**Pipe inspection crawler: product brief**

**Who needs it**
- Drainage contractors and towns that survey sewers by camera from a manhole.
- They buy from dealers, whose workshops also change wheels, drive motors and shaft seals.

**What it must do**
- Drive through round pipes of 400 to 750 mm with the camera within 20 mm of the pipe's axis.
- Look straight at the wall at any clock position, turn without end, and swing at least 90° each way from straight ahead.
- Light its own view, and show the operator the way back.
- Drive at 25 m/min or more, out to 200 m, against 100 N of tether drag.
- Carry a 0.3 kg sonde or laser on the camera.
- Go down on a hook and land on its wheels with nobody below.

**Limits**
- At most 30 kg, for two people to lift.
- At most 850 mm long as lowered, to turn in a 1,000 mm chamber.
- IP68 at 10 m of water; -10 to 50 °C.

**Must work with our reel**
- Tether: 7 mm, aramid-reinforced, eight conductors, with 120 V DC and 270 W at the crawler.
- A stuck crawler is winched back by the tether with up to 2,900 N.
- Under load the tether may not bend tighter than 70 mm radius at its middle, nor rub on the pipe's edge.

**Volume and cost**
- 150 a year.
- Factory cost of €7,000 or less, with little money tied up in tooling.

**Shop and suppliers**
- We have machining, sheet metal, welding and an assembly room. Suppliers offer castings, forgings, mouldings, extrusions, gears, rubber, heat treatment, coatings and electronics.

## Design

**What a round pipe asks**

I start with 200 mm tyres, 288 mm over their outer faces. In a 400 mm pipe their shoulders touch about 140 mm from the middle, where the tyre's radius is 92 mm. The pipe's axis then lies 8 + √(200² − 140²) = 151 mm above the wheels' base. In a 750 mm pipe it lies at 3 + √(375² − 134²) = 353 mm. With the camera at 160 mm, the small pipe needs no lift and the large one needs 193 mm.

I estimate 22 kg. Three loads follow: 100 N of tether drag, 2,900 N on the tether when the crawler is stuck, and its whole weight, 220 N, on one wheel or sideways on the camera.

**Two motors for four wheels**

A motor at each wheel looks simple. But each may have to pull its side alone, and a 42 mm gearmotor of 90 W is 135 mm long, too long to lie across a 108 mm hull. Lengthwise its face stands 52 mm from the axle, so two in line need 2 × 187 = 374 mm between axles that are 222 mm apart. I use one motor a side, lying side by side, each with a 2:1 bevel pair to the rear axle. This also saves two motors, which the cost aim favours.

Gears take the drive forward. With one idler, some gear must be at least 111 mm across, taller than the 109 mm hull. Three idlers make all five gears 55.5 mm at the pitch circle, and an odd number turns both wheels the same way. Running the two sides at different speeds steers.

The motor's 5.3 N m × 2 × 0.9 gives 9.5 N m a side, or 95 N at the tyre: 190 N in all against 100 N of drag. Its 95 rpm becomes 47.5 rpm at the wheel, which is 29.8 m/min. Grip is tighter: 100 N from 22.3 kg asks a friction of 0.46.

**Axles that live in grit**

Each wheel overhangs its outer bearing's centre by 38 mm. At 220 N that is 8.4 N m, or 25 MPa in the 15 mm axle. Sideways at the tread, 220 N makes 22 N m, or 130 MPa in the 12 mm hub seat. Two 6002 bearings and two lip seals sit in a stainless carrier. The hub spacer's skirt reaches back over the carrier, so grit has no straight way to the seals. Axles are hardened 420 stainless, because the lips run on them.

**Raising the camera without tipping it**

A telescopic mast needs 193 mm of stroke from a 109 mm hull, so several stages, each with a sliding seal. A single arm of 250 mm would tip the camera by 51° on the way. A parallelogram keeps it level and has only turning joints. Its 250 mm arms rise 235 mm in 70°.

The cradle, lamp and camera with payload come to about 3.7 kg: 3.7 × 9.81 × 0.25 = 9.1 N m. The arms add 1.2 N m. A spur drive would need a brake to hold this. A worm with a 5.1° lead locks itself while friction stays above tan 5.1° = 0.09; I assume 0.136, to be tested under shaking. A 28 mm motor gives 1.2 × 32 × 0.39 = 15 N m.

A knock would break the worm wheel's teeth, so a clutch slips at 24 N m. The teeth then see 1,200 N at 20 mm radius. One tooth taking it all bends at 1,200/(0.35 × 12 × 1.25) = 229 MPa, so the wheel is aluminium bronze, with a yield near 280 MPa.

**Looking right round the wall**

A fixed wide-angle camera needs no motors, but it sees the wall at a slant and can't zoom into a joint. I put a bought zoom block on two axes: endless roll about the pipe's axis, and tilt of 100° each way. A slip ring carries power and video through the hollow spindle.

A plain bezel has no hold for the payload, and above or below the face a payload would meet the fork as the head tilts. So the bezel has a wing, 2 mm thick, beside the glass and ahead of the fork's right cheek, and two hose clips strap the payload on it. 220 N on the payload, square to the wing, bends it at 206 MPa across its slots, below 6061's yield of about 275 MPa. Sideways it holds less: the push then acts at the payload's centre, 28 mm from the wing's middle, and the 13.3 mm³ of section between the slots yields at 275 × 13.3/28 = 131 N.

With wing and clips the payload comes to 0.33 kg. Its centre is some 60 mm from the tilt axis and, with the head tilted, up to 75 mm from the roll axis. That asks 0.33 × 9.81 × 0.06 = 0.19 N m in tilt and 0.33 × 9.81 × 0.075 = 0.24 N m in roll. Each axis has the same 16 mm gearmotor and a 2:1 reduction, rated 0.55 N m in roll and 0.5 N m in tilt; the rest is for seal drag. Clutches slip at 0.65 N m. With 220 N on the camera's face, the spindle sees 30.5 N m at its outer bearing, or 64 MPa.

The lamp block stands above the camera, with a ring light in the head. A small camera on the deck looks back.

**Keeping 10 m of water out**

The hull is one block with four large openings: two gear covers, a top cover and a rear plate. Each closes on a 2 mm O-ring squeezed by a quarter. The camera is a separate room filled with nitrogen, so a leak there doesn't flood the hull. Nine shaft exits have two lip seals each, of a short-lipped type for 5 bar.

**A pull of 2,900 N, and the pipe's edge**

The connector must not feel the winch. The tether's aramid is potted in a steel cone, and two 5 mm stays carry the pull, at 2,900/(2 × 19.6) = 74 MPa, to a shackle on a lug behind the plug. The tether hangs slack between cone and plug.

At the pipe's mouth the tether turns 90°. A pulley would need to be 140 mm across, with a bearing in the dirt. A fixed acetal shoe has no moving parts. Its groove's floor, at 66.5 mm radius, keeps the tether's middle at 70 and bears 2,900/(66.5 × 7) = 6.2 MPa. It sits in a folded aluminium frame that rides down on the crawler's tether rod; a rope then holds it at the mouth while the crawler drives on. The price is friction: at a coefficient of 0.2 the quarter turn raises the tether's pull by 37%.

**Power and leads**

A bought converter turns 120 V into 24 V at 10 A. The controller holds the wheel motors to 8 A together, 192 W, which leaves 48 W for the rest. Leads of 7 mm for the camera and 5 mm for the lamp run along the right upper arm in two clips, with free bows at both ends for the lift's motion.

**Cut from bar**

At 150 a year a cast hull would still need its seats machined from every side, and pores in its walls could leak. I mill it from 6061 billet, which needs no mould and keeps it light; steel would weigh almost three times as much. Round parts are turned. Arms and thin plates are laser-cut, then reamed where they locate something. Drive gears are hobbed from 16MnCr5 and case-hardened. Only the tyres need a mould.

**Building it and opening it again**

Each gear cover is built up on the bench with its axles and gears. The motors go into the hull from the sides, then the covers. The worm unit, clutch and boards go in from above, and the rear plate and top cover close the hull. Arms, lamp, camera and wheels follow.

A wheel comes off with four screws. A drive motor leaves through its own side, but its mounting screws are under the boards, so the top cover must come off too. The hull then needs a new leak test.

**Check against the brief**

- Pipes of 400 to 750 mm: met. The camera is 9 mm above the axis in the smallest, and the lift has 42 mm to spare in the largest.
- View: met, with endless roll and 100° of tilt each way.
- Light and rear view: fitted, to be tested. The head shades the floor just ahead from the lamp.
- Speed: met, 29.8 m/min. In the smallest pipe, on the tyres' shoulders, 27 against 25 leaves little for the motor's tolerance and must be timed.
- 200 m against 100 N: the drive has 190 N; grip in a greasy pipe is to be tested. In a hot, dry pipe the controller cuts the current back, so full pull isn't continuous; whether 100 N lasts for 200 m at 50 °C is to be tested. The buyer has still to say if the 100 N includes the shoe's friction: if not, 137 N asks a grip of 0.63, so more weight or a slicker shoe.
- Payload: held, but turning it isn't shown yet. Two hose clips, still missing from the parts list, hold it on the bezel's wing, clear of lens, lights and fork. Tilt and roll each keep 0.31 N m for seal drag, which must be measured cold and at 10 m. A payload up to 60 mm long clears the fork at the full 100° of tilt; for a longer one the controller is set to stop at 90°. A sideways knock of more than about 130 N on the payload bends the wing for good. That misses my 220 N: the wing must be 3 mm thick, for about 210 MPa.
- Landing on its wheels and shedding the hook from above: to be tested, with the guide aboard. The bail's peak stands over the centre of mass. As it hangs level, it must be tipped to pass a 600 mm opening. Done by hand, that would put hands between it and the rim, over an open shaft: the tether lifts its tail instead, drawn from beside the opening. The peak's sides slope by only 10°, so the hook would then slide away; two pins under the peak, with 20 mm between them, keep it there.
- Mass: met by estimate, 22 kg of 30; to be weighed.
- Length: met, about 760 mm of 850 with the tether guide aboard, or 815 with a payload 54 mm thick pointing ahead.
- IP68 at 10 m: to be tested. The seals' pressure rating must be confirmed with their maker.
- -10 to 50 °C: to be tested.
- 120 V and 270 W: to be tested. At full load the converter draws 240 W/0.9 = 267 W if it is 90% efficient, which leaves almost nothing to spare. Each of the tether's eight conductors has its pin.
- 2,900 N: to be tested. On paper the stays hold, at 74 MPa against about 205, and the lug, pulled upward, at 2,900 × 60/1,536 = 113 MPa against 275; the potted end, welds and the screws of block and rear plate are to be pull-tested.
- Tether bend: just 70 mm on the shoe, with nothing left for wear or a flattened tether, so its groove's floor must grow to 70 mm radius; missed when a pull out of line presses it on the lead-in rollers, 14 mm across, or sideways on the sharp mouth of the block that sits on the rod. Acetal faces of at least 70 mm radius must replace these rollers and that mouth's edges; they add friction and take some of the 35 to 90 mm of length to spare. How far out of line the pull can come has to be worked out first, as it sets how long and wide these faces are. Clearance to the pipe's edge and a pull of 2,900 N out of line are to be tested.
- Dealer repair: met for wheels. Motors and seals are to be tried: the motors sit behind gear cover and boards, and the camera's tilt pivots are bonded in and must be warmed to change their seals.
- Cost: not costed; parts and hours must be priced against €7,000 before release. Two wheel motors, one motor type for both camera axes, a bought camera block and parts cut from stock serve it.
- The lift's margins are thin: if the clutch sticks 20% high, the worm wheel's teeth reach 274 MPa, and the square hole of a lower arm that takes it all reaches 225 MPa, above its steel's yield of about 205. The clutch must be set to 20 N m, for 229 and 188 MPa, and its scatter measured.

The model that follows doesn't have the tether guide's new acetal faces and larger shoe, the thicker wing, its hose clips or the lower clutch setting yet; they hold up its release.

design.py (build123d, millimetres) builds the pieces and their assembly, and ends with product, the parts list, where each made piece names the folder of its shop programs. Its other words: bodies: what moves as one, the first standing still; joins: how the copies of a body hold; joints: a tree, each at 0 in the pose drawn; stops: copies that meet at the end of a range; loops: pins that close a linkage; couples: gears, screws, belts and cables; rolls: how it runs on the floor; cables: drawn only; order: each copy with the way it comes from, and how far; show: about six seconds of the product at work; along: threaded on before the wire is fixed; yearly: how many are made in a year; spec: the ratings, loads, sizes and flows of such a product; drives: what moves each axis; tools: tool points with their payload. Part 1 of 5:

FILE: design.py
"""Four-wheel sewer inspection crawler with a parallelogram lift, a roll-and-tilt camera, and a tether guide that stays behind at the pipe's mouth."""

import math
from collections import namedtuple
from functools import cache

from build123d import *


# ---------------------------------------------------------------- shop standards
PITCH = {2: 0.4, 3: 0.5, 4: 0.7, 5: 0.8, 6: 1, 8: 1.25}
CLEAR = {2: 2.4, 3: 3.4, 4: 4.5, 5: 5.5, 6: 6.6, 8: 8.1}
CAP_HEAD = {2: 3.8, 3: 5.5, 4: 7, 5: 8.5, 6: 10}
COUNTERBORE = {2: 4.2, 3: 6, 4: 7.5, 5: 9.5}
HEX_KEY = {2: 1.5, 3: 2.5, 4: 3, 5: 4, 6: 5, 8: 6}
CSK_HEAD = 2.24  # ISO 10642 head, in diameters
DRILL_POINT = 140
LEAD_IN = 0.5
PRESS, PLASTIC_PRESS, GLUE_PLAY, END_PLAY = 0.04, 0.1, 0.02, 0.2
BEARING_FIT, MESH_FIT, SEAT_PLAY = 0.005, 0.01, 0.01  # a bearing is pressed on its k5 journal (m5 beside a mesh) and then slides into its H7 seat
DOWEL_D, DOWEL_GRIP, DOWEL_PLAY, DOWEL_SLOT = 4, 0.02, 0.05, 5.5
DOWEL_TIGHT, DOWEL_FREE = DOWEL_D - DOWEL_GRIP, DOWEL_D + DOWEL_PLAY
PANE_GAP = 0.1  # a window floats on its O-ring
SEAL_CORD, SEAL_GROOVE_W, SEAL_GROOVE_H = 2, 2.6, 1.5  # face seals of the hull
SMALL_CORD, SMALL_GROOVE_W, SMALL_GROOVE_H = 1.5, 2, 1.15
SEAL_LAND, PANE_GROOVE_H = 1.3, SMALL_GROOVE_H - PANE_GAP
CLIP_8, CLIP_30, CLIP_32 = (7.6, 0.9), (31.4, 1.3), (33.7, 1.3)  # DIN 471 and 472 grooves
KEY_W, KEY_SEAT, KEY_RISE = 4, 2.5, 1.8  # DIN 6885 key and keyways for a 12 mm shaft

# ---------------------------------------------------------------- wheels
TYRE_R, TYRE_W, TYRE_X = 100, 50, 119
AXLE_Z = TYRE_R
TREAD_PITCHES, TREAD_DEPTH, TREAD_SLOT, CENTRE_GROOVE = 48, 3.5, 5, 3
CROWN_HALF, CROWN_DROP, SHOULDER_TOP, SHOULDER_FOOT = 15, 3, 95, 82
RIM_R, RIM_WALL, RIM_FLANGE_R, RIM_FLANGE_T, RIM_WEB = 76, 4, 80, 2, 6
RIM_HOLE_D, RIM_HOLE_R, RIM_HOLES = 25, 48, 6
HUB_D, HUB_X, HUB_SEAT_X, HUB_FACE_X, HUB_PILOT_D, HUB_PILOT_H = 44, 70, 102, 121, 22, 4
HUB_SEAM_X, HUB_SEAM = 85, (1, 0.5)
HUB_DRAIN_X, HUB_DRAIN_D, HUB_DRAINS = 91, 4, 6
WHEEL_BOLT_R = 16.5

# ---------------------------------------------------------------- wheel drives
GEAR_M, GEAR_Z, GEAR_W, GEAR_X, BACKLASH = 1.5, 37, 8, 45.5, 0.15
GEAR_STEP = GEAR_M * GEAR_Z
WHEELBASE = 4 * GEAR_STEP
BEVEL_M, PINION_Z, BEVEL_Z, BEVEL_FACE, PINION_BACK = 1.5, 18, 36, 9, 46
PINION_BEARING = (12, 24, 6)  # 6901, takes the mesh's side load off the gearbox
MOTOR_X, MOTOR_D, MOTOR_CAN_D, MOTOR_GEAR_L, MOTOR_CAN_L, MOTOR_ENCODER_L = 21.5, 42, 36, 50, 71, 14
MOTOR_PILOT, MOTOR_BOLT_R, MOTOR_SHAFT = (25, 2.5), 16, (8, 22, 1, 16)  # a shaft: diameter, length, its flat's depth and length
MOUNT_Y, MOUNT_T, MOUNT_W, MOUNT_HOLES, MOUNT_BORE = 33, 19, 42.6, 9, 21
MOUNT_DOWEL_D, MOUNT_DOWEL_L, MOUNT_DOWEL_GRIP = 5, 20, 0.01  # DIN 7979 pull dowels, drawn out by their M3 thread
MOTOR_Y = MOUNT_Y + MOUNT_T
AXLE_D, SEAT_D, AXLE_COLLAR_D, AXLE_END_X, DRIVE_AXLE_X, FRONT_AXLE_X = 15, 12, 19, 124.5, 32, 46
AXLE_BEARING = (15, 32, 9)  # 6002
BEARING_X = (58.3, 76.3)
AXLE_SEAL, SEAL_X = (15, 26, 7), (86.5, 93.8)
CARRIER_D, CARRIER_X, CARRIER_END_X, CARRIER_FLANGE_D, CARRIER_FLANGE_T, CARRIER_BOLT_R = 38, 54.5, 101, 60, 4, 24.5
IDLER_PIN_D, IDLER_BUSH_D, IDLER_PIN_X, IDLER_FOOT_D, IDLER_FOOT_L = 8, 12, 43.5, 18, 7
BEVEL_HUB_L = 14
LONG_KEY, SHORT_KEY, DRIVE_KEY_X, FRONT_KEY_X, HUB_KEY_X = 20, 10, 45, 52, 113
END_WASHER_D, END_WASHER_T = 20, 3

# ---------------------------------------------------------------- hull
HULL_HALF, HULL_BOTTOM, HULL_TOP = 54, 64, 173
HULL_REAR, HULL_FRONT, BOX_FRONT = -62, 262, 218
ARCH_FOOT, ARCH_FLAT, ARCH_TOP, ARCH_BLEND, STERN_BEVEL = 33, 20, 75, 10, 4
DRAIN_Y, DRAIN_WASHER = -50, (5.3, 10, 1)
SIDE_T, SIDE_HALF_L, SIDE_HALF_H, SIDE_CORNER, SIDE_BEVEL = 10, 151, 36, 8, 5
SIDE_X = HULL_HALF + SIDE_T
NOSE_TOP = AXLE_Z + SIDE_HALF_H
GEAR_ROOM_R, GEAR_ROOM_X, WINDOW_HALF, WAIST_R, BEVEL_ROOM_X = 30, 44.5, 21.5, 7, 29.5
SIDE_SCREW_Z, SIDE_END_SCREW, SIDE_DOWEL = 29.5, 141, (145, 18)
BAY_HALF, BAY_REAR, BAY_FRONT, BAY_FLOOR, BAY_R = 33, -46, 204, 132, 8.5
WELL_HALF, WELL_REAR, WELL_FRONT, WIRE_HOLE, WIRE_HOLE_D = 14.5, 50, BAY_FRONT - 0.5, (24, 195), 12
PLATE_HALF, PLATE_BOTTOM, PLATE_TOP, PLATE_T, PLATE_SPIGOT, PLATE_CORNER = 46, 82, 172, 8, 4, 2
PLATE_Z = (PLATE_BOTTOM + PLATE_TOP) / 2
REAR_ROOM_HALF, REAR_ROOM_H, REAR_ROOM_Y, REAR_ROOM_R = 32, 66, -38, 6.5
COVER_T, COVER_SCREW_X, COVER_SCREW_Y = 9, 40.5, (-54, 0, 54, 110, 160, 212)
COVER_TOP = HULL_TOP + COVER_T
PLATE_SCREW_Z, EARTH_AT, HULL_EARTH_AT, EARTH_WASHER_T, EARTH_LUG_T = 30, (24, 25), (25.5, 150), 0.7, 0.8
BRICK, BRICK_Z, BRICK_HOLES, FUSE_L = (58, 37, 13), 116, (47.24, 26.16), 10  # DOSA quarter brick, holes at 1.86 x 1.03 inch
BRICK_PLUG, BRICK_PLUG_AT = (9, 7, 7), (-17, 6)  # its keyed 120 V plug
BOARD_W, BOARD_T, BOARD_HOLES = 62, 1.6, (37, 48)
STACK_L, STACK_Y, DRIVE_BOARD_L, DRIVE_BOARD_Y, LOW_STANDOFF, HIGH_STANDOFF = 82, 6, 72, 152, 6, 15
DECK_LEAD_X, DECK_LEAD_Y, DECK_LEAD_TURN, VALVE_AT = 6, (28, 54), (25, 55), (-26, 15)  # the camera's lead, then the lamp's
STACK_REAR, STACK_FRONT, DRIVE_REAR, DRIVE_FRONT = STACK_Y - STACK_L / 2, STACK_Y + STACK_L / 2, DRIVE_BOARD_Y - DRIVE_BOARD_L / 2, DRIVE_BOARD_Y + DRIVE_BOARD_L / 2
REAR_CAM_Y, REAR_CAM_W, REAR_CAM_L, REAR_CAM_H, REAR_CAM_LENS_Z = -28, 36, 44, 16, 8
REAR_CAM_ROOM, REAR_CAM_WALL, REAR_CAM_OPENING, REAR_CAM_SCREW = (25, 20, 14), 5.5, (18, 5), (7, 32)
REAR_PANE, REAR_PANE_T, REAR_PANE_SCREW_X, REAR_BEZEL_T, REAR_BEZEL_SLOT = (35, 14), 2, 14.5, 2, (22, 8)
BAIL_X, BAIL_Y, BAIL_D, BAIL_BEND, BAIL_HALF, BAIL_GAP, BAIL_SIDE, BAIL_PEAK = 8, 138, 10, 12, 58, 40, 37, 10  # raised, its peak is over the centre of mass
BAIL_RISE, BAIL_PIN_Y, BAIL_PIN = 80, 27.5, (4, 20, 0.8, 0.2)  # two cross pins keep it between its blocks, and meet the deck short of upright: it always falls away from the leads
BAIL_HOOK = 12  # two more pins, this far to each side of the peak, keep the lowering hook there when the tether lifts the tail
BAIL_BLOCK_Y, BAIL_BLOCK_T, BAIL_BLOCK_L, BAIL_BLOCK_BASE, BAIL_BLOCK_R, BAIL_BLOCK_SCREWS, BAIL_PLAY = 37, 14, 38, 7, 8, 28, 1

# ---------------------------------------------------------------- lift
LIFT_Y, LIFT_Z, ARM_L, LIFT_RANGE = 82, 155, 250, 70
LIFT_STOP, ARM_TAIL, STOP_REACH = LIFT_RANGE + 2, 28, 26  # past the controller's limit, each upper arm's tail meets a screw head
UPPER_Y, UPPER_Z = 50, 184
ARM_W, ARM_T, ARM_HUB_R, ARM_X = 18, 6, 12, HULL_HALF + 1.2
REST_Y, REST_Z = 235, LIFT_Z - (ARM_W + CAP_HEAD[5]) / 2  # the folded arms lie on two screw heads
LIFT_SHAFT_D, LIFT_SQUARE, LIFT_NOSE, LIFT_SEAL, LIFT_BUSH_L, LIFT_BORE = 12, 8, (10.6, 1.9), (12, 22, 7), 5.3, 14  # the nose leads the seals on
LIFT_SEAL_X = 41.5  # two seals meet back to back: one keeps the air in, one the water out
PIVOT_D, PIVOT_BUSH_D, PIVOT_PLAY, PIVOT_HEAD_D, PIVOT_HEAD_T = 8, 10, 0.4, 15, 2.5
LUG_T, LUG_L, LUG_BASE, LUG_R, LUG_SCREWS = 7.5, 40, 6, 9, 30
LEAD_CLIP_AT = (108, 128)  # midway along the right upper arm, which leaves the leads a long, slack bow at each end
WORM_M, WORM_D, WHEEL_Z, WHEEL_W, WHEEL_RIM_D = 1.25, 14, 32, 12, 43.5  # the wheel's teeth are sized for the clutch's slip torque
# Overload clutch: two nested disc springs squeeze the worm wheel between flange and plate with about 6.7 kN; the nut sets it to slip at 24 N m.
CLUTCH_D, CLUTCH_SEAT, CLUTCH_FLANGE_T, CLUTCH_PLATE_T, CLUTCH_SLOT, CLUTCH_BOSS = 34, 16, 4, 3, 5, (22, 10)
LIFT_SPRING, LIFT_SPRING_FITTED, LIFT_NUT = (16.3, 31.5, 1.75, 2.45), 2, (16, 1, 24, 5)  # a spring: bore, outside, thickness, free height; a nut: thread, pitch, outside, height
WORM_Z = LIFT_Z - (WORM_D + WORM_M * WHEEL_Z) / 2
WORM_LEAD = math.pi * WORM_M
WORM_ANGLE = math.degrees(math.atan(WORM_M / WORM_D))
WORM_BEARING, WORM_BEARING_Y, WORM_THREAD_Y, WORM_COLLAR_Y = (10, 22, 6), (57, 100.45), (71, 90), 94  # 7900 angular-contact pair, face to face
WORM_SHIM, CLUTCH_RELIEF = (15, 21, 0.5), (-14, 11, 26, 5.2)
WORM_BOX_Y, WORM_BOX_R, WORM_BOX_BEVEL, WORM_WING, WORM_WING_T, WORM_SLOT = (54, 107), 13.8, 8.5, 27, 10, (WHEEL_W + 6, 64, 100)  # the slot's round corners clear the wheel's tips
GUTTER_Y, GUTTER_ROOF, GUTTER_FILLET = (72, 92), (BAY_HALF - 0.5, 3), 4.2  # an ear roofs the gap beside the left wing, where the 24 V pair passes the clutch
WORM_BOX_SCREWS, WORM_PLATE_T, WORM_PLATE_BEVEL, WORM_PLATE_SCREW_X = [(x, y) for x in (-18.5, 18.5) for y in (59, 94)], 6, 4.5, 21
LIFT_MOTOR_D, LIFT_GEAR_L, LIFT_CAN_L, LIFT_PILOT, LIFT_BOLT_R, LIFT_MOTOR_SHAFT = 28, 39, 38, (16, 2), 11, (6, 16, 0.5, 12)
LIFT_MOTOR_Y = WORM_BOX_Y[1] + WORM_PLATE_T
WHEEL_RECESS = (WHEEL_W + 4, 28, 5)  # in the top cover
POT_D, POT_W, POT_X, POT_SCREW_Y, POT_COLLAR = 24, 8, -23, 66.5, (18, 4.5)

# ---------------------------------------------------------------- cradle and lamp
CRADLE_Y, CRADLE_L, CRADLE_TOP, CRADLE_BOTTOM, CRADLE_EAR_Z = 290, 52, 194, 124, 144
CAMERA_Z = 160
LAMP_W, LAMP_H, LAMP_L, LAMP_Y, LAMP_Z = 90, 36, 38, 298, 212
LAMP_ROOM, LAMP_PANE, LAMP_BEZEL_T, LAMP_SCREW_X, LAMP_FOOT_X = (60, 20, 9), (70, 30, 3), 5, 40, 23
LAMP_BOARD, LAMP_BOARD_SCREW, LAMP_PAD_T, LAMP_WIRE_HOLE = (58, 18), 24, 0.5, 8

# ---------------------------------------------------------------- camera
CAN_D, CAN_BORE, CAN_Y, CAN_END_T, FLANGE_D, CAN_FLANGE_T, FLANGE_BOLT_R, CAN_SOCKET_R = 62, 56, 270, 7, 80, 8, 35, 16
CAN_VALVE_AT, DESICCANT_AT, DESICCANT = (17, 9), (18, 6), (14, 17)  # can, spindle, fork and head are one room, filled with dry nitrogen at 0.5 bar
ROLL_Y = CRADLE_Y + CRADLE_L + CAN_FLANGE_T
ROLL_FLANGE_T, ROLL_SPIGOT, ROLL_NOSE_D, ROLL_NOSE_Y, ROLL_SKIRT = 5, 7, 48, 395, (45, 4)  # the skirt reaches over the spindle's flange and keeps grit from the seals
ROLL_BEARING, ROLL_BEARING_Y, ROLL_SEAL, ROLL_CONE = (17, 30, 7), (346.8, 367.8), (20, 35, 7), (18.6, 1.5)  # 6903; the cone leads the seals on
CAM_M, CAM_PINION_Z, CAM_IDLER_Z, CAM_GEAR_Z, CAM_GEAR_W, CAM_BACKLASH = 0.8, 16, 22, 32, 4, 0.08
CAM_STEP = CAM_M * (CAM_PINION_Z + CAM_GEAR_Z) / 2
CAM_MOTOR_D, CAM_MOTOR_L, CAM_MOTOR_SHAFT, CAM_MOTOR_PILOT, CAM_MOTOR_BOLTS = 16, 52, (3, 9, 0.4, 6), (6, 2), 11
# Slip clutches: disc springs in series press a keyed plate, and with it the gear, between two friction washers with 135 and 145 N; the nut sets it to slip at 0.65 N m.
ROLL_SPRING, ROLL_SPRINGS, ROLL_SPRING_FITTED = (10.2, 20, 0.5, 1.15), 4, 1
TILT_SPRING, TILT_SPRINGS, TILT_SPRING_FITTED = (8.2, 16, 0.4, 0.9), 3, 0.6
ROLL_NUT, TILT_NUT, ROLL_FLATS, TILT_FLATS, GEAR_PLAY = (10, 0.75, 14, 2.5), (8, 0.75, 11, 2), 9, 7, 0.05
FRICTION_D, FRICTION_T, PRESSURE_T, PRESSURE_PLAY, WEAR = 20, 0.5, 1, 0.2, 0.8  # the flats run on by WEAR, for the plate to follow
ROLL_GEAR_Y, ROLL_GEAR_W, ROLL_GEAR_WEB, ROLL_STANDOFF, ROLL_STANDOFF_R, ROLL_PLATE_D, ROLL_PLATE_T = 338, 7, 2.5, 8, 22, 55, 2
ROLL_PLATE_Y = ROLL_Y - ROLL_SPIGOT - ROLL_STANDOFF - ROLL_PLATE_T
ROLL_PLATE_HOLE_D = 3.2  # ISO 273 fine: the plate's screws locate the pinion in its mesh
SLIP_RING_D, SLIP_RING_L, SLIP_RING_EARS, SPINDLE_BORE, FORK_BORE = 12.5, 18, 20, 6, 8
ROTOR_D, ROTOR_L, ROTOR_FLAT = SPINDLE_BORE - 0.2, 17, 0.7  # the flat is kept free of glue, and lets the gas through to fork and head
FORK_Y, TILT_Y, TILT_RANGE = 396, 477, 100
SPINDLE_FLANGE_D, SPINDLE_FLANGE_T, SPINDLE_BOLT_R, SPINDLE_PILOT, SPINDLE_ROOT_R = 44, 4, 18, 14, 0.8
FORK_HALF, FORK_GAP, FORK_R, FORK_THROAT, FORK_ROOM_X, FORK_ROOM_HALF, FORK_ROOM_REAR, FORK_COVER_T = 53.5, 29, 26, 43.5, 43.5, 14.5, -71, 3
TILT_IDLER_Y = [-CAM_M * (CAM_GEAR_Z + k * CAM_IDLER_Z) / 2 for k in (1, 3)]
TILT_MOTOR_Y, TILT_MOTOR_X, TILT_WIRE_Y = TILT_IDLER_Y[1] - CAM_M * (CAM_IDLER_Z + CAM_PINION_Z) / 2, FORK_ROOM_X - 4.5, -67
TILT_GEAR_X, TILT_IDLER_W, TILT_IDLER_PIN_L, TILT_GEAR_W, TILT_GEAR_WEB = FORK_ROOM_X + 0.3, 9.5, 16, 5, 1.5
TILT_BEARING, TILT_SEAL = (10, 19, 5), (10, 17, 4)  # 6800
TILT_SEAL_X, GRIT_LIP_D = FORK_GAP + 1, 10.6  # two seals stand back to back behind a lip that keeps coarse grit off them
TRUNNION_THREAD, TRUNNION_X, TRUNNION_PILOT_L, TRUNNION_COLLAR, TRUNNION_FLANGE_T = (8, 0.75), 19, 2.5, (12, 0.4), 1.2
WIRE_BORE, GAS_BORE, TRUNNION_HEX = 4.5, 3, (11, 3.5)  # a box spanner drives the wire trunnion from outside, and leaves its bore to the leads
CHEEK_SOCKET_Y, CHEEK_SOCKET, CHEEK_PLUG, CHEEK_GRIP = -44, (13, 12, 7), (7, 10, 5), 3  # joins the slip ring to tilt motor and head, in the left cheek: long, wide, high
ZOOM_BODY, ZOOM_LENS, ZOOM_SCREWS = (32, 42, 53.5), (24, 4.5), (25, 35)  # a 10x block of the Tamron MP1010's size
HEAD_HALF, HEAD_R, HEAD_FACE, HEAD_FACE_HALF, HEAD_ROOM, HEAD_ROOM_Y = 28, 42, 28, 36, (38, 44), -32.5
RING_BOARD, RING_HOLE_D, RING_SEAT, RING_SCREW_R, RING_PAD_X, RING_LED_Z = (38, 55, 9.7), 25, 5, 24.7, 17.2, 20
RING_PADS_Y = (-6, -3, 0, 3, 6)
HOOD, HOOD_T = (29, 35, 13), 5  # foam, squeezed between board and glass: the LEDs' light can't reach the lens through the pane
GLASS, GLASS_T, BEZEL_T, BEZEL_BORE, BEZEL_SLOT, BEZEL_SLOT_Z, BEZEL_SCREWS = (47, 64, 14), 3, 5, 22, (30, 10), 21.5, (48, 64)
PAYLOAD_WING, PAYLOAD_WING_X, PAYLOAD_X, PAYLOAD_SLOT, PAYLOAD_SLOTS = (37, 40, 2), -43, -44.5, (10, 3), (25, 19)  # two hose clips with 9 mm bands strap a sonde or laser on the wing
LEAD_THREAD, LEAD_TAIL, LEAD_FLANGE, LEAD_BEND, LEAD_ARM = 16, 15, (20, 4), 21.5, 29  # M12 connectors to IEC 61076-2-101
LAMP_LEAD_D, CAMERA_LEAD_D, LAMP_LEAD_TURN, CAMERA_LEAD_TURN = 5, 7, -40, 180

# ---------------------------------------------------------------- tether connector and guide
PLUG_Z, BLOCK_W, BLOCK_L, BLOCK_DROP, BLOCK_TOP_SCREW, BLOCK_LOW_SCREW = 130, 44, 22, 6, (16, 16), (15, -12)
BLOCK_Y = HULL_REAR - PLATE_T
TOW_Y, TOW_DROP, TOW_T, TOW_R, TOW_RISE, TOW_FILLET = -152, 120, 10, 10, 14, 8.5  # the shackle hangs behind the plug, so no stay can lever on that
TOW_ROOT_T, TOW_TIP_L = 16, 24
SHACKLE_D, SHACKLE_BOW_Z, SHACKLE_BOW_R = 6, 21, 9  # D-shackle, 12 wide and 24 long inside
FOOT_T, FOOT_R, FOOT_HOLE_D, FOOT_Z, FOOT_TANG = 6, 12.5, 13, 33.2, (9, 26)
STAY_D, STAY_L, STAY_LAP = 5, 81, 14
EYE_X, EYE_Z, EYE_D, EYE_NECK_D, EYE_L, EYE_BOSS = 48, 209, 28, 22, 22, (14, 1.5)
CONE_D, CONE_TOP, CONE_NECK_L, CONE_L, CONE_MOUTH = 14, 3, 6, 32, 12.4  # the aramid is broomed out in epoxy, which wedges in the cone
TETHER_D, ROD_D, ROD_WALL, ROD_FROM, ROD_FREE, ROD_IN = 7, 10, 1.2, 6, 112, 15
TETHER_WAY = ROD_D - 2 * ROD_WALL
BOOT_COLLAR, BOOT_GRIP, BOOT_TAIL, ROD_MOUTH = (14, 16), 12, (11.5, 8.5, 66), 9  # a bend relief on the rod's mouth; its tail: root, tip, length
GUIDE_LEAN, GUIDE_TURN = 16, -45
SHEET_T, SHEET_R = 3, 4
LOWER_W, LOWER_WEB_H, ROD_AT = 92, 118, (-20, 14.5)
LOWER_WINDOWS = [[(-2, 41), (33, 41), (33, 63), (-2, 63)], [(-2, 89), (33, 89), (33, 92), (15, 105), (-2, 105)]]  # 2 t from the bend
LOWER_CHEEK = [(7, 0), (17, 0), (39, 70), (39, 86), (18, 130), (9, 190), (-13, 190), (-7, 125), (7, 125)]  # depth, height
UPPER_W, UPPER_OFFSET, UPPER_FROM, UPPER_TO = LOWER_W + 2 * SHEET_T + 0.6, -52, 109, 260
UPPER_CHEEK = [(-45, UPPER_FROM), (-30, UPPER_FROM), (17, 125), (9, 188), (-25, UPPER_TO), (-45, UPPER_TO)]
UPPER_WINDOW = [(23, 147), (36, 147), (36, 207), (1, 213)]  # 2 t from the bend
UPPER_SLOT, UPPER_SLOT_W = [(-17, 209), (-10, 187)], 3
# At the pipe's mouth the upper web lies against the crown, and the shoe's horn against the manhole's wall: the shoe turns the tether and hands its pull to the masonry.
SHOE_R, SHOE_W, SHOE_FROM, SHOE_Z, SHOE_HORN, SHOE_CORNER, SHOE_GROOVE = 10 * TETHER_D, 24, 175, 221, 30, 3.2, (8, 10)
SHOE_SCREWS_Z, ROPE_HOLE_AT, ROPE_HOLE_D = (226, 248), (-70, 275), 9  # the guide hangs on a rope of its own
ROLLER_AT, LOCK_BOLT_AT = [(28, 78), (4, 135)], (-2, 180)
ROLLER_D, ROLLER_WAIST, ROLLER_BORE, ROLLER_PLAY, ROLLER_SLEEVE = 20, 14, 10.3, 1, (10, 1.5, LOWER_W - 2 * SHEET_T - 0.2)
ROD_BLOCK, ROD_BLOCK_SCREWS, ROD_BLOCK_SCREW_Z, ROD_PLAY, ROD_FLARE = (36, 22, 32), 21, 25, 0.4, 1.5


# ================================================================ features that several pieces share
Holes = namedtuple("Holes", "plane at d depth pitch ream through sink bore", defaults=(0, False, False, 0, None))


def tapped(plane, at, size, depth, through=False, pitch=None):
    return Holes(plane, at, size, depth, pitch or PITCH[size], through=through)


def reamed(plane, at, d, depth, through=False):
    return Holes(plane, at, d, depth, ream=True, through=through)


def drilled(plane, at, d, depth, through=True):
    return Holes(plane, at, d, depth, through=through)


def countersunk(plane, at, size, depth):
    return Holes(plane, at, CLEAR[size], depth, through=True, sink=CSK_HEAD * size)


def counterbored(plane, at, size, depth, head_depth):
    return Holes(plane, at, CLEAR[size], depth, through=True, bore=(COUNTERBORE[size], head_depth))


def pilot(hole):
    """Diameter and depth of the drill that goes ahead of a tap or reamer."""
    if hole.pitch:
        return round(hole.d - hole.pitch, 2), hole.depth + 1.6 * hole.pitch
    return (round(hole.d - 0.2, 2), hole.depth + 0.6) if hole.ream else (hole.d, hole.depth)


def drill(*patterns):
    """Cuts hole patterns into the part that is being built. Each pattern's plane faces out of the metal."""
    for hole in patterns:
        r, (core, deep) = hole.d / 2, pilot(hole)
        mouth = [(hole.sink / 2, 0), (r, r - hole.sink / 2)] if hole.sink else [(r, 0)]
        if hole.bore:
            mouth = [(hole.bore[0] / 2, 0), (hole.bore[0] / 2, -hole.bore[1]), (r, -hole.bore[1])]
        run_out = [(core / 2, -hole.depth), (core / 2, -deep)] if deep > hole.depth else []
        end = [(0, -hole.depth)] if hole.through else [*run_out, (0, -deep - core / 2 / math.tan(math.radians(DRILL_POINT / 2)))]
        tool = Solid.revolve(Face(Wire.make_polygon([(x, 0, z) for x, z in [(0, 0), *mouth, (r, -hole.depth), *end]])), 360, Axis.Z)
        add([tool.moved(at) for at in places(hole)], mode=Mode.SUBTRACT)


def places(hole, lift=0):
    """Where the screws or pins of a pattern sit."""
    return [hole.plane.location * Pos(x, y, lift) for x, y in hole.at]


def ring_of(radius, count, start=0):
    return [(radius * math.cos(a), radius * math.sin(a)) for a in (math.radians(start + 360 * k / count) for k in range(count))]


def corners(width, height, x=0, y=0):
    return [(x + i * width / 2, y + j * height / 2) for i in (-1, 1) for j in (-1, 1)]


def facing(way, origin):
    """A plane that faces along an axis, with its y upright where it can be."""
    x_dir, z_dir = {"+X": ((0, 1, 0), (1, 0, 0)), "-X": ((0, -1, 0), (-1, 0, 0)), "+Y": ((-1, 0, 0), (0, 1, 0)), "-Y": ((1, 0, 0), (0, -1, 0)),
                    "+Z": ((1, 0, 0), (0, 0, 1)), "-Z": ((1, 0, 0), (0, 0, -1))}[way]
    return Plane(origin, x_dir, z_dir)


def section(points):
    """Half section of a round piece from (diameter, z) corners; a third number chamfers the corner, or rounds it if negative."""
    with BuildSketch(Plane.XZ) as half:
        with BuildLine():
            Polyline(*[(p[0] / 2, p[1]) for p in points], close=True)
        make_face()
        for d, z, size in (p for p in points if len(p) == 3):
            corner = half.vertices().sort_by_distance((d / 2, z, 0))[0]
            chamfer(corner, size) if size > 0 else fillet(corner, -size)
    return half.sketch


def turned(points):
    with BuildPart() as piece:
        revolve(section(points), Axis.Z)
    return piece.part


def sleeve(bore, outside, length, edge=0.3):
    return [(bore, 0, edge), (outside, 0, edge), (outside, length, edge), (bore, length, edge)]


def rounded_box(width, height, radius, x=0, y=0):
    with BuildSketch() as shape:
        with Locations((x, y)):
            RectangleRounded(width, height, radius)
    return shape.sketch


def stadium(length, width):
    with BuildSketch() as shape:
        SlotOverall(length, width)
    return shape.sketch


def line_round(opening, away):
    return Wire([edge for edge in opening.face().outer_wire().offset_2d(away).edges() if edge.length > 0.01])


def groove(opening, groove_w):
    """The O-ring groove round an opening."""
    return Face(line_round(opening, SEAL_LAND + groove_w), [line_round(opening, SEAL_LAND)])


def round_groove(inside_d):
    with BuildSketch() as shape:
        Circle(inside_d / 2 + SMALL_GROOVE_W)
        Circle(inside_d / 2, mode=Mode.SUBTRACT)
    return shape.sketch


def flank(m, teeth, backlash, steps=4, rim=0):
    """(radius, half angle) up one involute flank of 20 degrees, from the root to the tip."""
    pitch_r = m * teeth / 2
    base_r, root_r, tip_r = pitch_r * math.cos(math.radians(20)), pitch_r - 1.25 * m, rim or pitch_r + m
    involute = lambda r: math.tan(math.acos(base_r / r)) - math.acos(base_r / r)
    half = lambda r: (math.pi * m / 2 - backlash / 2) / (2 * pitch_r) + involute(pitch_r) - involute(max(r, base_r))
    return [(r, half(r)) for r in (root_r + (tip_r - root_r) * k / steps for k in range(steps + 1))]


def tooth_gaps(m, teeth, backlash, rim=0):
    """The toothed profile that the hob leaves of a blank; a tooth points along +x."""
    side, step, edges = flank(m, teeth, backlash, rim=rim), 2 * math.pi / teeth, []
    point = lambda r, a: Vector(r * math.cos(a), r * math.sin(a))
    (root_r, root_a), (tip_r, tip_a) = side[0], side[-1]
    for a in (k * step for k in range(teeth)):
        rise, fall = [point(r, a - h) for r, h in side], [point(r, a + h) for r, h in side[::-1]]
        edges += [Edge.make_spline(rise), Edge.make_three_point_arc(rise[-1], point(tip_r, a), fall[0]), Edge.make_spline(fall),
                  Edge.make_three_point_arc(fall[-1], point(root_r, a + step / 2), point(root_r, a + step - root_a))]
    return Face(Wire(edges))


def keyway():
    with BuildSketch() as shape:
        Rectangle(SEAT_D / 2 + KEY_RISE, KEY_W, align=(Align.MIN, Align.CENTER))
    return shape.sketch


def d_bore(shaft):
    """The bore that slides on a motor's shaft and takes its torque on the flat."""
    d, _, flat, _ = shaft
    with BuildSketch() as bore:
        Circle(d / 2 + 0.02)
        with Locations((0, d / 2 + 0.02 - flat)):
            Rectangle(d, d, align=(Align.CENTER, Align.MIN), mode=Mode.SUBTRACT)
    return bore.sketch


def double_d(d, flats):
    with BuildSketch() as shape:
        Circle(d / 2)
        Rectangle(d + 1, flats, mode=Mode.INTERSECT)
    return shape.sketch


def toothed(blank, m, teeth, width, backlash, broached=None):
    """A spur gear: the turned blank's hub, with the teeth on its first `width`."""
    root_d = m * (teeth - 2.5)
    with BuildPart() as gear:
        revolve(section([(min(p[0], root_d - 1), *p[1:]) for p in blank]), Axis.Z)
        extrude(tooth_gaps(m, teeth, backlash) - Face(Wire.make_circle(root_d / 2 - 1)), width, dir=(0, 0, 1))
        if broached:
            extrude(broached, max(p[1] for p in blank), mode=Mode.SUBTRACT)
    return gear.part


def gear_blank(m, teeth, width, bore, hub_d=0, length=0):
    tip = m * (teeth + 2)
    hub = [(hub_d, width), (hub_d, length, 0.3), (bore, length, 0.3)] if hub_d else [(bore, width, 0.3)]
    return [(bore, 0, 0.3), (tip, 0), (tip, width), *hub]


# ================================================================ hull and covers
SIDES = [facing(way, (0, WHEELBASE / 2, AXLE_Z)) for way in ("+X", "-X")]
AXLE_AT = [(-WHEELBASE / 2, 0), (WHEELBASE / 2, 0)]
IDLER_AT = [(k * GEAR_STEP, 0) for k in (-1, 0, 1)]
SIDE_SCREWS = [(u, v) for u in (-SIDE_END_SCREW, *[(k - 1.5) * GEAR_STEP for k in range(4)], SIDE_END_SCREW) for v in (-SIDE_SCREW_Z, SIDE_SCREW_Z)]
SIDE_DOWELS = [(k * SIDE_DOWEL[0], SIDE_DOWEL[1]) for k in (-1, 1)]
COVER_SCREWS = [(x, y) for x in (-COVER_SCREW_X, COVER_SCREW_X) for y in COVER_SCREW_Y] + [(0, COVER_SCREW_Y[0]), (0, COVER_SCREW_Y[-1])]
PLATE_SCREWS = [(x, k * PLATE_SCREW_Z) for x in (-COVER_SCREW_X, COVER_SCREW_X) for k in (-1, 0, 1)]
MOUNT_SCREWS, MOUNT_DOWELS = [[(k * MOUNT_HOLES / 2, way * k * MOUNT_HOLES / 2) for k in (-1, 1)] for way in (1, -1)]
FLOOR_SCREWS, FLOOR_DOWELS = [[(k * MOTOR_X + u, MOUNT_Y + MOUNT_T / 2 + v) for k in (1, -1) for u, v in holes] for holes in (MOUNT_SCREWS, MOUNT_DOWELS)]
STANDOFFS = corners(*BOARD_HOLES, y=STACK_Y) + corners(*BOARD_HOLES, y=DRIVE_BOARD_Y)
LUG_X = HULL_HALF - LUG_T / 2
DECK, FLOOR, STERN = facing("+Z", (0, 0, HULL_TOP)), facing("+Z", (0, 0, BAY_FLOOR)), facing("-Y", (0, HULL_REAR, PLATE_Z))
FLOOR_T = BAY_FLOOR - AXLE_Z - WINDOW_HALF

HULL_TOP_HOLES = [tapped(DECK, COVER_SCREWS, 4, 8.5),
                  tapped(DECK, [(i * LUG_X, UPPER_Y + j * LUG_SCREWS / 2) for i in (-1, 1) for j in (-1, 1)], 4, 7.5)]
HULL_FLOOR_HOLES = [tapped(FLOOR, STANDOFFS, 3, 7), tapped(FLOOR, WORM_BOX_SCREWS, 4, FLOOR_T, True), counterbored(FLOOR, FLOOR_SCREWS, 4, FLOOR_T, 4.2),
                    reamed(FLOOR, FLOOR_DOWELS, MOUNT_DOWEL_D - MOUNT_DOWEL_GRIP, FLOOR_T, True), drilled(FLOOR, [(k * WIRE_HOLE[0], WIRE_HOLE[1]) for k in (-1, 1)], WIRE_HOLE_D, FLOOR_T)]
STOP_Y, STOP_Z, _ = Vector(UPPER_Y, UPPER_Z) - Vector(STOP_REACH, (ARM_W + CAP_HEAD[5]) / 2).rotate(Axis.Z, LIFT_STOP)
HULL_SIDE_HOLES = [[tapped(side.offset(HULL_HALF), SIDE_SCREWS, 4, 9.5), reamed(side.offset(HULL_HALF), SIDE_DOWELS, DOWEL_TIGHT, 7.5),
                    *[tapped(side.offset(HULL_HALF), [(k * (y - WHEELBASE / 2), z - AXLE_Z)], 5, 9.2) for y, z in ((REST_Y, REST_Z), (STOP_Y, STOP_Z))]] for side, k in zip(SIDES, (1, -1))]
HULL_EARTH_TAP = tapped(FLOOR, [HULL_EARTH_AT], 4, FLOOR_T, True)
LIFT_SEATS, LIFT_SEAT_DEPTH = [facing(way, (k * HULL_HALF, LIFT_Y, LIFT_Z)) for way, k in (("+X", 1), ("-X", -1))], HULL_HALF - LIFT_SEAL_X + LIFT_SEAL[2]
BELLY = facing("-Z", (0, DRAIN_Y, ARCH_TOP))
HULL_DRAIN = [tapped(BELLY, [(0, 0)], 5, 8.5), drilled(BELLY, [(0, 0)], 3, PLATE_Z - REAR_ROOM_H / 2 - ARCH_TOP)]  # from the converter's room
HULL_REAR_HOLES = [tapped(STERN, PLATE_SCREWS, 4, 9.5), tapped(facing("-Y", (0, REAR_ROOM_Y, BRICK_Z)), corners(*BRICK_HOLES), 3, 8)]


@cache
def gear_room():
    """Outline of one side's gear train, drawn in at the waists for the cover screws."""
    with BuildSketch() as room:
        with Locations(*AXLE_AT, *IDLER_AT):
            Circle(GEAR_ROOM_R)
        Rectangle(WHEELBASE, 2 * WINDOW_HALF)
        fillet([v for v in room.vertices() if abs(abs(v.Y) - WINDOW_HALF) < 0.01], WAIST_R)
    return room.sketch


def bay():
    return rounded_box(2 * BAY_HALF, BAY_FRONT - BAY_REAR, BAY_R, y=(BAY_FRONT + BAY_REAR) / 2)


def well():
    """The opening in the bay's floor that the lift drive hangs in."""
    return rounded_box(2 * WELL_HALF, WELL_FRONT - WELL_REAR, 6.5, y=(WELL_FRONT + WELL_REAR) / 2)


def motor_room():
    return stadium(WHEELBASE + 2 * WINDOW_HALF, 2 * WINDOW_HALF)


def rear_room():
    return rounded_box(2 * REAR_ROOM_HALF, REAR_ROOM_H, REAR_ROOM_R)


def arch():
    """The hollow between the belly rails."""
    with BuildSketch() as outline:
        Polygon((-ARCH_FOOT, HULL_BOTTOM), (ARCH_FOOT, HULL_BOTTOM), (ARCH_FLAT, ARCH_TOP), (-ARCH_FLAT, ARCH_TOP), align=None)
        fillet(outline.vertices().group_by(Axis.Y)[-1], ARCH_BLEND)
    return outline.sketch


def hull_side():
    with BuildSketch(Plane.YZ) as outline:
        Polygon((HULL_REAR, HULL_BOTTOM), (HULL_FRONT, HULL_BOTTOM), (HULL_FRONT, NOSE_TOP), (BOX_FRONT, HULL_TOP), (HULL_REAR, HULL_TOP), align=None)
    return outline.sketch


def make_hull():
    with BuildPart() as hull:  # its outer edges are broken 0.3
        extrude(hull_side(), HULL_HALF, both=True)
        chamfer(hull.edges().filter_by(Axis.Z).group_by(Axis.Y)[0], STERN_BEVEL)
        extrude(Plane.XZ * arch(), HULL_FRONT, both=True, mode=Mode.SUBTRACT)
        extrude(SIDES[0] * motor_room(), HULL_HALF, both=True, mode=Mode.SUBTRACT)
        for side, way in zip(SIDES, ("+X", "-X")):
            extrude(side.offset(GEAR_ROOM_X) * gear_room(), HULL_HALF, dir=side.z_dir, mode=Mode.SUBTRACT)
            with BuildSketch(facing(way, (0, 0, AXLE_Z)).offset(BEVEL_ROOM_X)):
                Circle(GEAR_ROOM_R)
            extrude(amount=GEAR_ROOM_X - BEVEL_ROOM_X, mode=Mode.SUBTRACT)
        extrude(FLOOR * bay(), HULL_TOP, mode=Mode.SUBTRACT)
        extrude(FLOOR * well(), -FLOOR_T, mode=Mode.SUBTRACT)
        extrude(STERN * rear_room(), HULL_REAR - REAR_ROOM_Y, mode=Mode.SUBTRACT)
        with Locations(*LIFT_SEATS):
            CounterBoreHole(LIFT_BORE / 2, LIFT_SEAL[1] / 2, LIFT_SEAT_DEPTH, depth=HULL_HALF)
        drill(*HULL_TOP_HOLES, *HULL_FLOOR_HOLES, *HULL_SIDE_HOLES[0], *HULL_SIDE_HOLES[1], *HULL_REAR_HOLES, *HULL_DRAIN, HULL_EARTH_TAP)
    return hull.part


SIDE_INSIDE, SIDE_OUTSIDE = facing("-Z", (0, 0, 0)), Plane.XY.offset(SIDE_T)
GEAR_COVER_SCREWS = counterbored(SIDE_OUTSIDE, SIDE_SCREWS, 4, SIDE_T, 6)
GEAR_COVER_TAPS = tapped(SIDE_OUTSIDE, [(x + u, v) for x, _ in AXLE_AT for u, v in ring_of(CARRIER_BOLT_R, 4, 45)], 4, 7.1)
GEAR_COVER_DOWEL = reamed(SIDE_INSIDE, [(-SIDE_DOWEL[0], -SIDE_DOWEL[1])], DOWEL_FREE, DOWEL_SLOT)
GEAR_COVER_SLOT = Plane.XY.shift_origin(SIDE_DOWEL)


def gear_cover_outline():
    return rounded_box(2 * SIDE_HALF_L, 2 * SIDE_HALF_H, SIDE_CORNER)


def make_gear_cover():
    with BuildPart() as cover:
        extrude(gear_cover_outline(), SIDE_T)
        chamfer(cover.edges().group_by(Axis.Z)[-1], SIDE_BEVEL)
        with Locations(*[(x, y, SIDE_T) for x, y in AXLE_AT]):
            CounterBoreHole(CARRIER_D / 2, CARRIER_D / 2 + SMALL_GROOVE_W, SMALL_GROOVE_H)
        extrude(groove(gear_room(), SEAL_GROOVE_W), SEAL_GROOVE_H, dir=(0, 0, 1), mode=Mode.SUBTRACT)
        extrude(GEAR_COVER_SLOT * stadium(DOWEL_SLOT, DOWEL_FREE), DOWEL_SLOT, mode=Mode.SUBTRACT)
        with BuildSketch():
            with Locations(*IDLER_AT):
                Circle(IDLER_FOOT_D / 2)
        extrude(amount=IDLER_FOOT_L, mode=Mode.SUBTRACT)
        drill(GEAR_COVER_SCREWS, GEAR_COVER_TAPS, GEAR_COVER_DOWEL)
    return cover.part


LID = Plane.XY.offset(COVER_T)
REAR_CAM_SCREWS = [(k * REAR_CAM_SCREW[0], REAR_CAM_Y + REAR_CAM_SCREW[1]) for k in (-1, 1)]
REAR_CAM_WIRE = (0, REAR_CAM_Y + REAR_CAM_WALL + REAR_CAM_ROOM[1] - 4)
TOP_COVER_SCREWS = countersunk(LID, COVER_SCREWS, 4, COVER_T)
BAIL_BLOCKS_Y = [BAIL_Y + k * BAIL_BLOCK_Y for k in (-1, 1)]
TOP_COVER_HOLES = [tapped(LID, [(DECK_LEAD_X, y) for y in DECK_LEAD_Y], LEAD_THREAD, COVER_T, True, 1.5), tapped(LID, [VALVE_AT], 8, COVER_T, True, 1),
                   drilled(LID, [REAR_CAM_WIRE], 6, COVER_T), tapped(LID, [(BAIL_X + k * BAIL_BLOCK_SCREWS / 2, y) for y in BAIL_BLOCKS_Y for k in (-1, 1)], 4, 6.1)]
TOP_COVER_UNDER = countersunk(facing("-Z", (0, 0, 0)), [(x, -y) for x, y in REAR_CAM_SCREWS], 4, COVER_T)


def wheel_recess():
    return rounded_box(*WHEEL_RECESS[:2], 3.5, y=LIFT_Y)


def top_cover_outline():
    return rounded_box(2 * PLATE_HALF, BOX_FRONT - HULL_REAR, 4, y=(BOX_FRONT + HULL_REAR) / 2)


def make_top_cover():
    with BuildPart() as cover:
        extrude(top_cover_outline(), COVER_T)
        chamfer(cover.edges().group_by(Axis.Z)[-1], LEAD_IN)
        extrude(groove(bay(), SEAL_GROOVE_W), SEAL_GROOVE_H, dir=(0, 0, 1), mode=Mode.SUBTRACT)
        extrude(wheel_recess(), WHEEL_RECESS[2], mode=Mode.SUBTRACT)
        drill(TOP_COVER_SCREWS, *TOP_COVER_HOLES, TOP_COVER_UNDER)
    return cover.part


BAIL_TOP = BAIL_SIDE + BAIL_HALF * math.tan(math.radians(BAIL_PEAK))
BAIL_PATH = [(-BAIL_GAP / 2, 0), (-BAIL_HALF, 0), (-BAIL_HALF, BAIL_SIDE), (0, BAIL_TOP), (BAIL_HALF, BAIL_SIDE), (BAIL_HALF, 0), (BAIL_GAP / 2, 0)]
BAIL_PIN_OUT = BAIL_PIN[1] - BAIL_PIN[3] - BAIL_D / 2
BAIL_PIN_DIP = math.degrees(math.asin(BAIL_BLOCK_R / math.hypot(BAIL_PIN_OUT, BAIL_PIN[0] / 2)) - math.atan2(BAIL_PIN[0] / 2, BAIL_PIN_OUT))  # with its tip on the deck
BAIL_PIN_HOLES = drilled(Plane.XY.rotated((90 - BAIL_RISE + BAIL_PIN_DIP, 0, 0)).offset(BAIL_D / 2), [(k * BAIL_PIN_Y, 0) for k in (-1, 1)], BAIL_PIN[0], BAIL_D)
BAIL_HOOK_HOLES = drilled(facing("-Y", (0, BAIL_TOP - BAIL_HOOK * math.tan(math.radians(BAIL_PEAK)) - BAIL_D / 2 - 0.5, 0)), [(k * BAIL_HOOK, 0) for k in (-1, 1)], BAIL_PIN[0], BAIL_D + 1)


def make_lifting_bail():
    with BuildPart() as bail:  # a handle, and at its peak the place for the lowering hook: the crawler hangs level and lands on its wheels
        with BuildLine() as path:
            FilletPolyline(*BAIL_PATH, radius=BAIL_BEND)
        with BuildSketch(Plane.YZ.offset(-BAIL_GAP / 2)):
            Circle(BAIL_D / 2)
        sweep(path=path.line)
        drill(BAIL_PIN_HOLES, BAIL_HOOK_HOLES)
    return bail.part


BAIL_BORE = drilled(Plane.XY.offset(BAIL_BLOCK_T), [(0, BAIL_BLOCK_R)], BAIL_D + BAIL_PLAY, BAIL_BLOCK_T)
BAIL_BLOCK_HOLES = drilled(Plane((0, BAIL_BLOCK_BASE, BAIL_BLOCK_T / 2), (1, 0, 0), (0, 1, 0)), [(k * BAIL_BLOCK_SCREWS / 2, 0) for k in (-1, 1)], CLEAR[4], BAIL_BLOCK_BASE)


def bail_block_outline():
    with BuildSketch() as outline:
        Rectangle(BAIL_BLOCK_L, BAIL_BLOCK_BASE, align=(Align.CENTER, Align.MIN))
        with Locations((0, BAIL_BLOCK_R)):
            Circle(BAIL_BLOCK_R)
        fillet([v for v in outline.vertices() if abs(v.Y - BAIL_BLOCK_BASE) < 0.01 and abs(v.X) < BAIL_BLOCK_R], 2.2)
    return outline.sketch


def make_bail_block():
    with BuildPart() as block:
        extrude(bail_block_outline(), BAIL_BLOCK_T)
        drill(BAIL_BORE, BAIL_BLOCK_HOLES)
    return block.part


PLATE_FACE = Plane.XY.offset(PLATE_T)
BLOCK_SCREWS = [(k * x, z) for x, z in (BLOCK_TOP_SCREW, BLOCK_LOW_SCREW) for k in (-1, 1)]

BLOCK_SCREWS_AT = [(x, z + PLUG_Z - PLATE_Z) for x, z in BLOCK_SCREWS]
PLATE_BORE, BLOCK_SEAL_D = 16, 24
EARTH_TAP = tapped(facing("-Z", (0, 0, -PLATE_SPIGOT)), [(EARTH_AT[0], -EARTH_AT[1])], 4, 8.4)
REAR_PLATE_HOLES = [countersunk(PLATE_FACE, PLATE_SCREWS, 4, PLATE_T), tapped(PLATE_FACE, BLOCK_SCREWS_AT, 5, 8.8),
                    drilled(PLATE_FACE, [(0, PLUG_Z - PLATE_Z)], PLATE_BORE, PLATE_T + PLATE_SPIGOT)]


def rear_plate_outline():
    return rounded_box(2 * PLATE_HALF, PLATE_TOP - PLATE_BOTTOM, PLATE_CORNER)


def rear_spigot():
    return rounded_box(2 * REAR_ROOM_HALF - 0.3, REAR_ROOM_H - 0.3, REAR_ROOM_R)


def block_seal():
    return Pos(0, PLUG_Z - PLATE_Z, PLATE_T) * round_groove(BLOCK_SEAL_D)


def make_rear_plate():
    with BuildPart() as plate:
        extrude(rear_plate_outline(), PLATE_T)
        chamfer(plate.edges().group_by(Axis.Z)[-1], LEAD_IN)
        extrude(rear_spigot(), -PLATE_SPIGOT)
        extrude(groove(rear_room(), SEAL_GROOVE_W), SEAL_GROOVE_H, dir=(0, 0, 1), mode=Mode.SUBTRACT)
        drill(*REAR_PLATE_HOLES, EARTH_TAP)
        extrude(block_seal(), -SMALL_GROOVE_H, mode=Mode.SUBTRACT)
    return plate.part


REAR_CAM_TAPS = tapped(facing("-Z", (0, 0, 0)), [(x, REAR_CAM_Y - y) for x, y in REAR_CAM_SCREWS], 4, 8.5)
REAR_CAM_FACE, REAR_PANE_SCREWS = facing("-Y", (0, 0, REAR_CAM_LENS_Z)), [(k * REAR_PANE_SCREW_X, 0) for k in (-1, 1)]
REAR_PANE_TAPS = tapped(REAR_CAM_FACE, REAR_PANE_SCREWS, 2, 4.7)


def rear_camera_seal():
    """What the block's O-ring runs round: the camera's room and both screws."""
    return rounded_box(REAR_CAM_ROOM[0], REAR_CAM_L - 2 * REAR_CAM_WALL, 3.5, y=REAR_CAM_L / 2)


def rear_camera_sketches():
    """The block's outline, the camera's room, the window's seal groove and its opening."""
    return (rounded_box(REAR_CAM_W, REAR_CAM_L, 2, y=REAR_CAM_L / 2), rounded_box(*REAR_CAM_ROOM[:2], 3.5, y=REAR_CAM_WALL + REAR_CAM_ROOM[1] / 2),
            REAR_CAM_FACE * groove(stadium(*REAR_CAM_OPENING), SMALL_GROOVE_W), REAR_CAM_FACE * stadium(*REAR_CAM_OPENING))


def make_rear_camera_block():
    outline, room, seal, opening = rear_camera_sketches()
    with BuildPart() as block:
        extrude(outline, REAR_CAM_H)
        chamfer(block.edges().group_by(Axis.Z)[-1], LEAD_IN)
        extrude(room, REAR_CAM_ROOM[2], mode=Mode.SUBTRACT)
        extrude(groove(rear_camera_seal(), SMALL_GROOVE_W), SMALL_GROOVE_H, dir=(0, 0, 1), mode=Mode.SUBTRACT)
        extrude(seal, SMALL_GROOVE_H, dir=(0, 1, 0), mode=Mode.SUBTRACT)
        extrude(opening, -REAR_CAM_WALL - 1, mode=Mode.SUBTRACT)
        drill(REAR_CAM_TAPS, REAR_PANE_TAPS)
    return block.part


def rear_pane_outline():
    with BuildSketch() as outline:
        RectangleRounded(*REAR_PANE, 3)
        with Locations(*REAR_PANE_SCREWS):
            Circle(CLEAR[2] / 2, mode=Mode.SUBTRACT)
    return outline.sketch


def make_rear_window():
    with BuildPart() as pane:  # clamped on an O-ring, with room round the screws to swell
        extrude(rear_pane_outline(), REAR_PANE_T)
    return pane.part


def make_rear_bezel():
    with BuildPart() as bezel:
        extrude(rear_pane_outline(), REAR_BEZEL_T)
        extrude(stadium(*REAR_BEZEL_SLOT), REAR_BEZEL_T, mode=Mode.SUBTRACT)
    return bezel.part


# where the wires meet the boards' sockets
POWER_SOCKETS = {"converter": (8, STACK_REAR), "control": (-7, STACK_REAR), "drive": (-8, STACK_FRONT)}
CONTROL_SOCKETS = {"supply": (-7, STACK_REAR), "tether": (6, STACK_REAR), "drive": (-13, STACK_FRONT), "camera": (7.5, STACK_FRONT), "lamp": (11, 12),
                   "height": (-22, 16), "rear camera": (0, 1.5)}
DRIVE_SOCKETS = {"supply": (-8, DRIVE_REAR), "control": (8.5, 121), "lift": (0, DRIVE_FRONT), "right motor": (10, DRIVE_FRONT), "left motor": (-10, DRIVE_FRONT),
                 "right encoder": (27, 170), "left encoder": (-27, 170)}


# ================================================================ wheel drives
MOUNT_H, MOTOR_SEAT, PINION_SEAT = 2 * WINDOW_HALF - 0.3, (MOTOR_PILOT[0] + 0.1, MOTOR_PILOT[1] + 0.5), (PINION_BEARING[1] + GLUE_PLAY, PINION_BEARING[2])
MOUNT_FACE, MOUNT_EDGE = Plane.XY.offset(MOUNT_T), Plane((0, WINDOW_HALF, MOUNT_T / 2), (1, 0, 0), (0, 1, 0))
MOTOR_SCREWS = drilled(MOUNT_FACE, ring_of(MOTOR_BOLT_R, 4, 45), CLEAR[4], MOUNT_T)
MOUNT_EDGE_HOLES = [tapped(MOUNT_EDGE, MOUNT_SCREWS, 4, 6.8), reamed(MOUNT_EDGE, MOUNT_DOWELS[:1], MOUNT_DOWEL_D + DOWEL_PLAY, 6)]


def mount_outline():
    return rounded_box(MOUNT_W, MOUNT_H, 2, y=WINDOW_HALF - MOUNT_H / 2)


def mount_slot():
    return MOUNT_EDGE * Pos(MOUNT_DOWELS[1]) * Rot(0, 0, -45) * stadium(MOUNT_DOWEL_D + 1, MOUNT_DOWEL_D + DOWEL_PLAY)


def make_motor_mount():
    with BuildPart() as mount:  # each motor leaves with its mount through its own side of the hull
        extrude(mount_outline(), MOUNT_T)
        for face, (d, depth) in ((MOUNT_FACE, PINION_SEAT), (facing("-Z", (0, 0, 0)), MOTOR_SEAT)):
            with Locations(face):
                CounterBoreHole(MOUNT_BORE / 2, d / 2, depth)
        extrude(mount_slot(), -6, mode=Mode.SUBTRACT)
        drill(MOTOR_SCREWS, *MOUNT_EDGE_HOLES)
    return mount.part


def along(start, points):
    """Corners given by their station in the robot, as seen from a piece's own origin at `start`."""
    return [(p[0], round(p[1] - start, 3), *p[2:]) for p in points]


BEARING_END_X, AXLE_BORE = BEARING_X[1] + AXLE_BEARING[2], AXLE_BEARING[1] + SEAT_PLAY
CARRIER = along(CARRIER_X, [
    (CARRIER_D - 0.04, CARRIER_X, LEAD_IN), (CARRIER_D - 0.04, SIDE_X), (CARRIER_FLANGE_D, SIDE_X, 0.3), (CARRIER_FLANGE_D, SIDE_X + CARRIER_FLANGE_T, LEAD_IN),
    (CARRIER_D, SIDE_X + CARRIER_FLANGE_T), (CARRIER_D, CARRIER_END_X, LEAD_IN), (AXLE_SEAL[1], CARRIER_END_X, LEAD_IN), (AXLE_SEAL[1], BEARING_END_X),
    (AXLE_BORE, BEARING_END_X), (AXLE_BORE, BEARING_X[0]), (CLIP_32[0], BEARING_X[0]), (CLIP_32[0], BEARING_X[0] - CLIP_32[1]),
    (AXLE_BORE, BEARING_X[0] - CLIP_32[1]), (AXLE_BORE, CARRIER_X, LEAD_IN)])
CARRIER_SCREWS = countersunk(Plane.XY.offset(SIDE_X + CARRIER_FLANGE_T - CARRIER_X), ring_of(CARRIER_BOLT_R, 4, 45), 4, CARRIER_FLANGE_T)


def make_bearing_carrier():
    with BuildPart() as carrier:
        revolve(section(CARRIER), Axis.Z)
        drill(CARRIER_SCREWS)
    return carrier.part


def axle_profile(start):
    collar, journal = BEARING_X[0] + AXLE_BEARING[2], AXLE_D + BEARING_FIT
    return along(start, [(0, start), (SEAT_D - 0.02, start, LEAD_IN), (SEAT_D - 0.02, BEARING_X[0] + 0.3), (journal, BEARING_X[0] + 0.3, LEAD_IN), (journal, collar),
                         (AXLE_COLLAR_D, collar, 0.3), (AXLE_COLLAR_D, BEARING_X[1], 0.3), (journal, BEARING_X[1]), (journal, HUB_SEAT_X, LEAD_IN),
                         (SEAT_D - 0.02, HUB_SEAT_X), (SEAT_D - 0.02, AXLE_END_X, LEAD_IN), (0, AXLE_END_X)])


def axle_taps(start):
    return [tapped(facing("-Z", (0, 0, 0)), [(0, 0)], 5, 12), tapped(Plane.XY.offset(AXLE_END_X - start), [(0, 0)], 5, 12)]


AXLE_KEYS = {DRIVE_AXLE_X: [(DRIVE_KEY_X, LONG_KEY), (HUB_KEY_X, LONG_KEY)], FRONT_AXLE_X: [(FRONT_KEY_X, SHORT_KEY), (HUB_KEY_X, LONG_KEY)]}


def key_seat(station):
    return Plane((SEAT_D / 2 - KEY_SEAT, 0, station), (0, 0, 1), (1, 0, 0))


def axle(start):
    with BuildPart() as shaft:
        revolve(section(axle_profile(start)), Axis.Z)
        for middle, length in AXLE_KEYS[start]:
            extrude(key_seat(middle - start) * stadium(length, KEY_W), KEY_SEAT, mode=Mode.SUBTRACT)
        drill(*axle_taps(start))
    return shaft.part


def make_drive_axle():
    return axle(DRIVE_AXLE_X)


def make_front_axle():
    return axle(FRONT_AXLE_X)


AXLE_GEAR = gear_blank(GEAR_M, GEAR_Z, GEAR_W, SEAT_D, AXLE_COLLAR_D, BEARING_X[0] - GEAR_X)
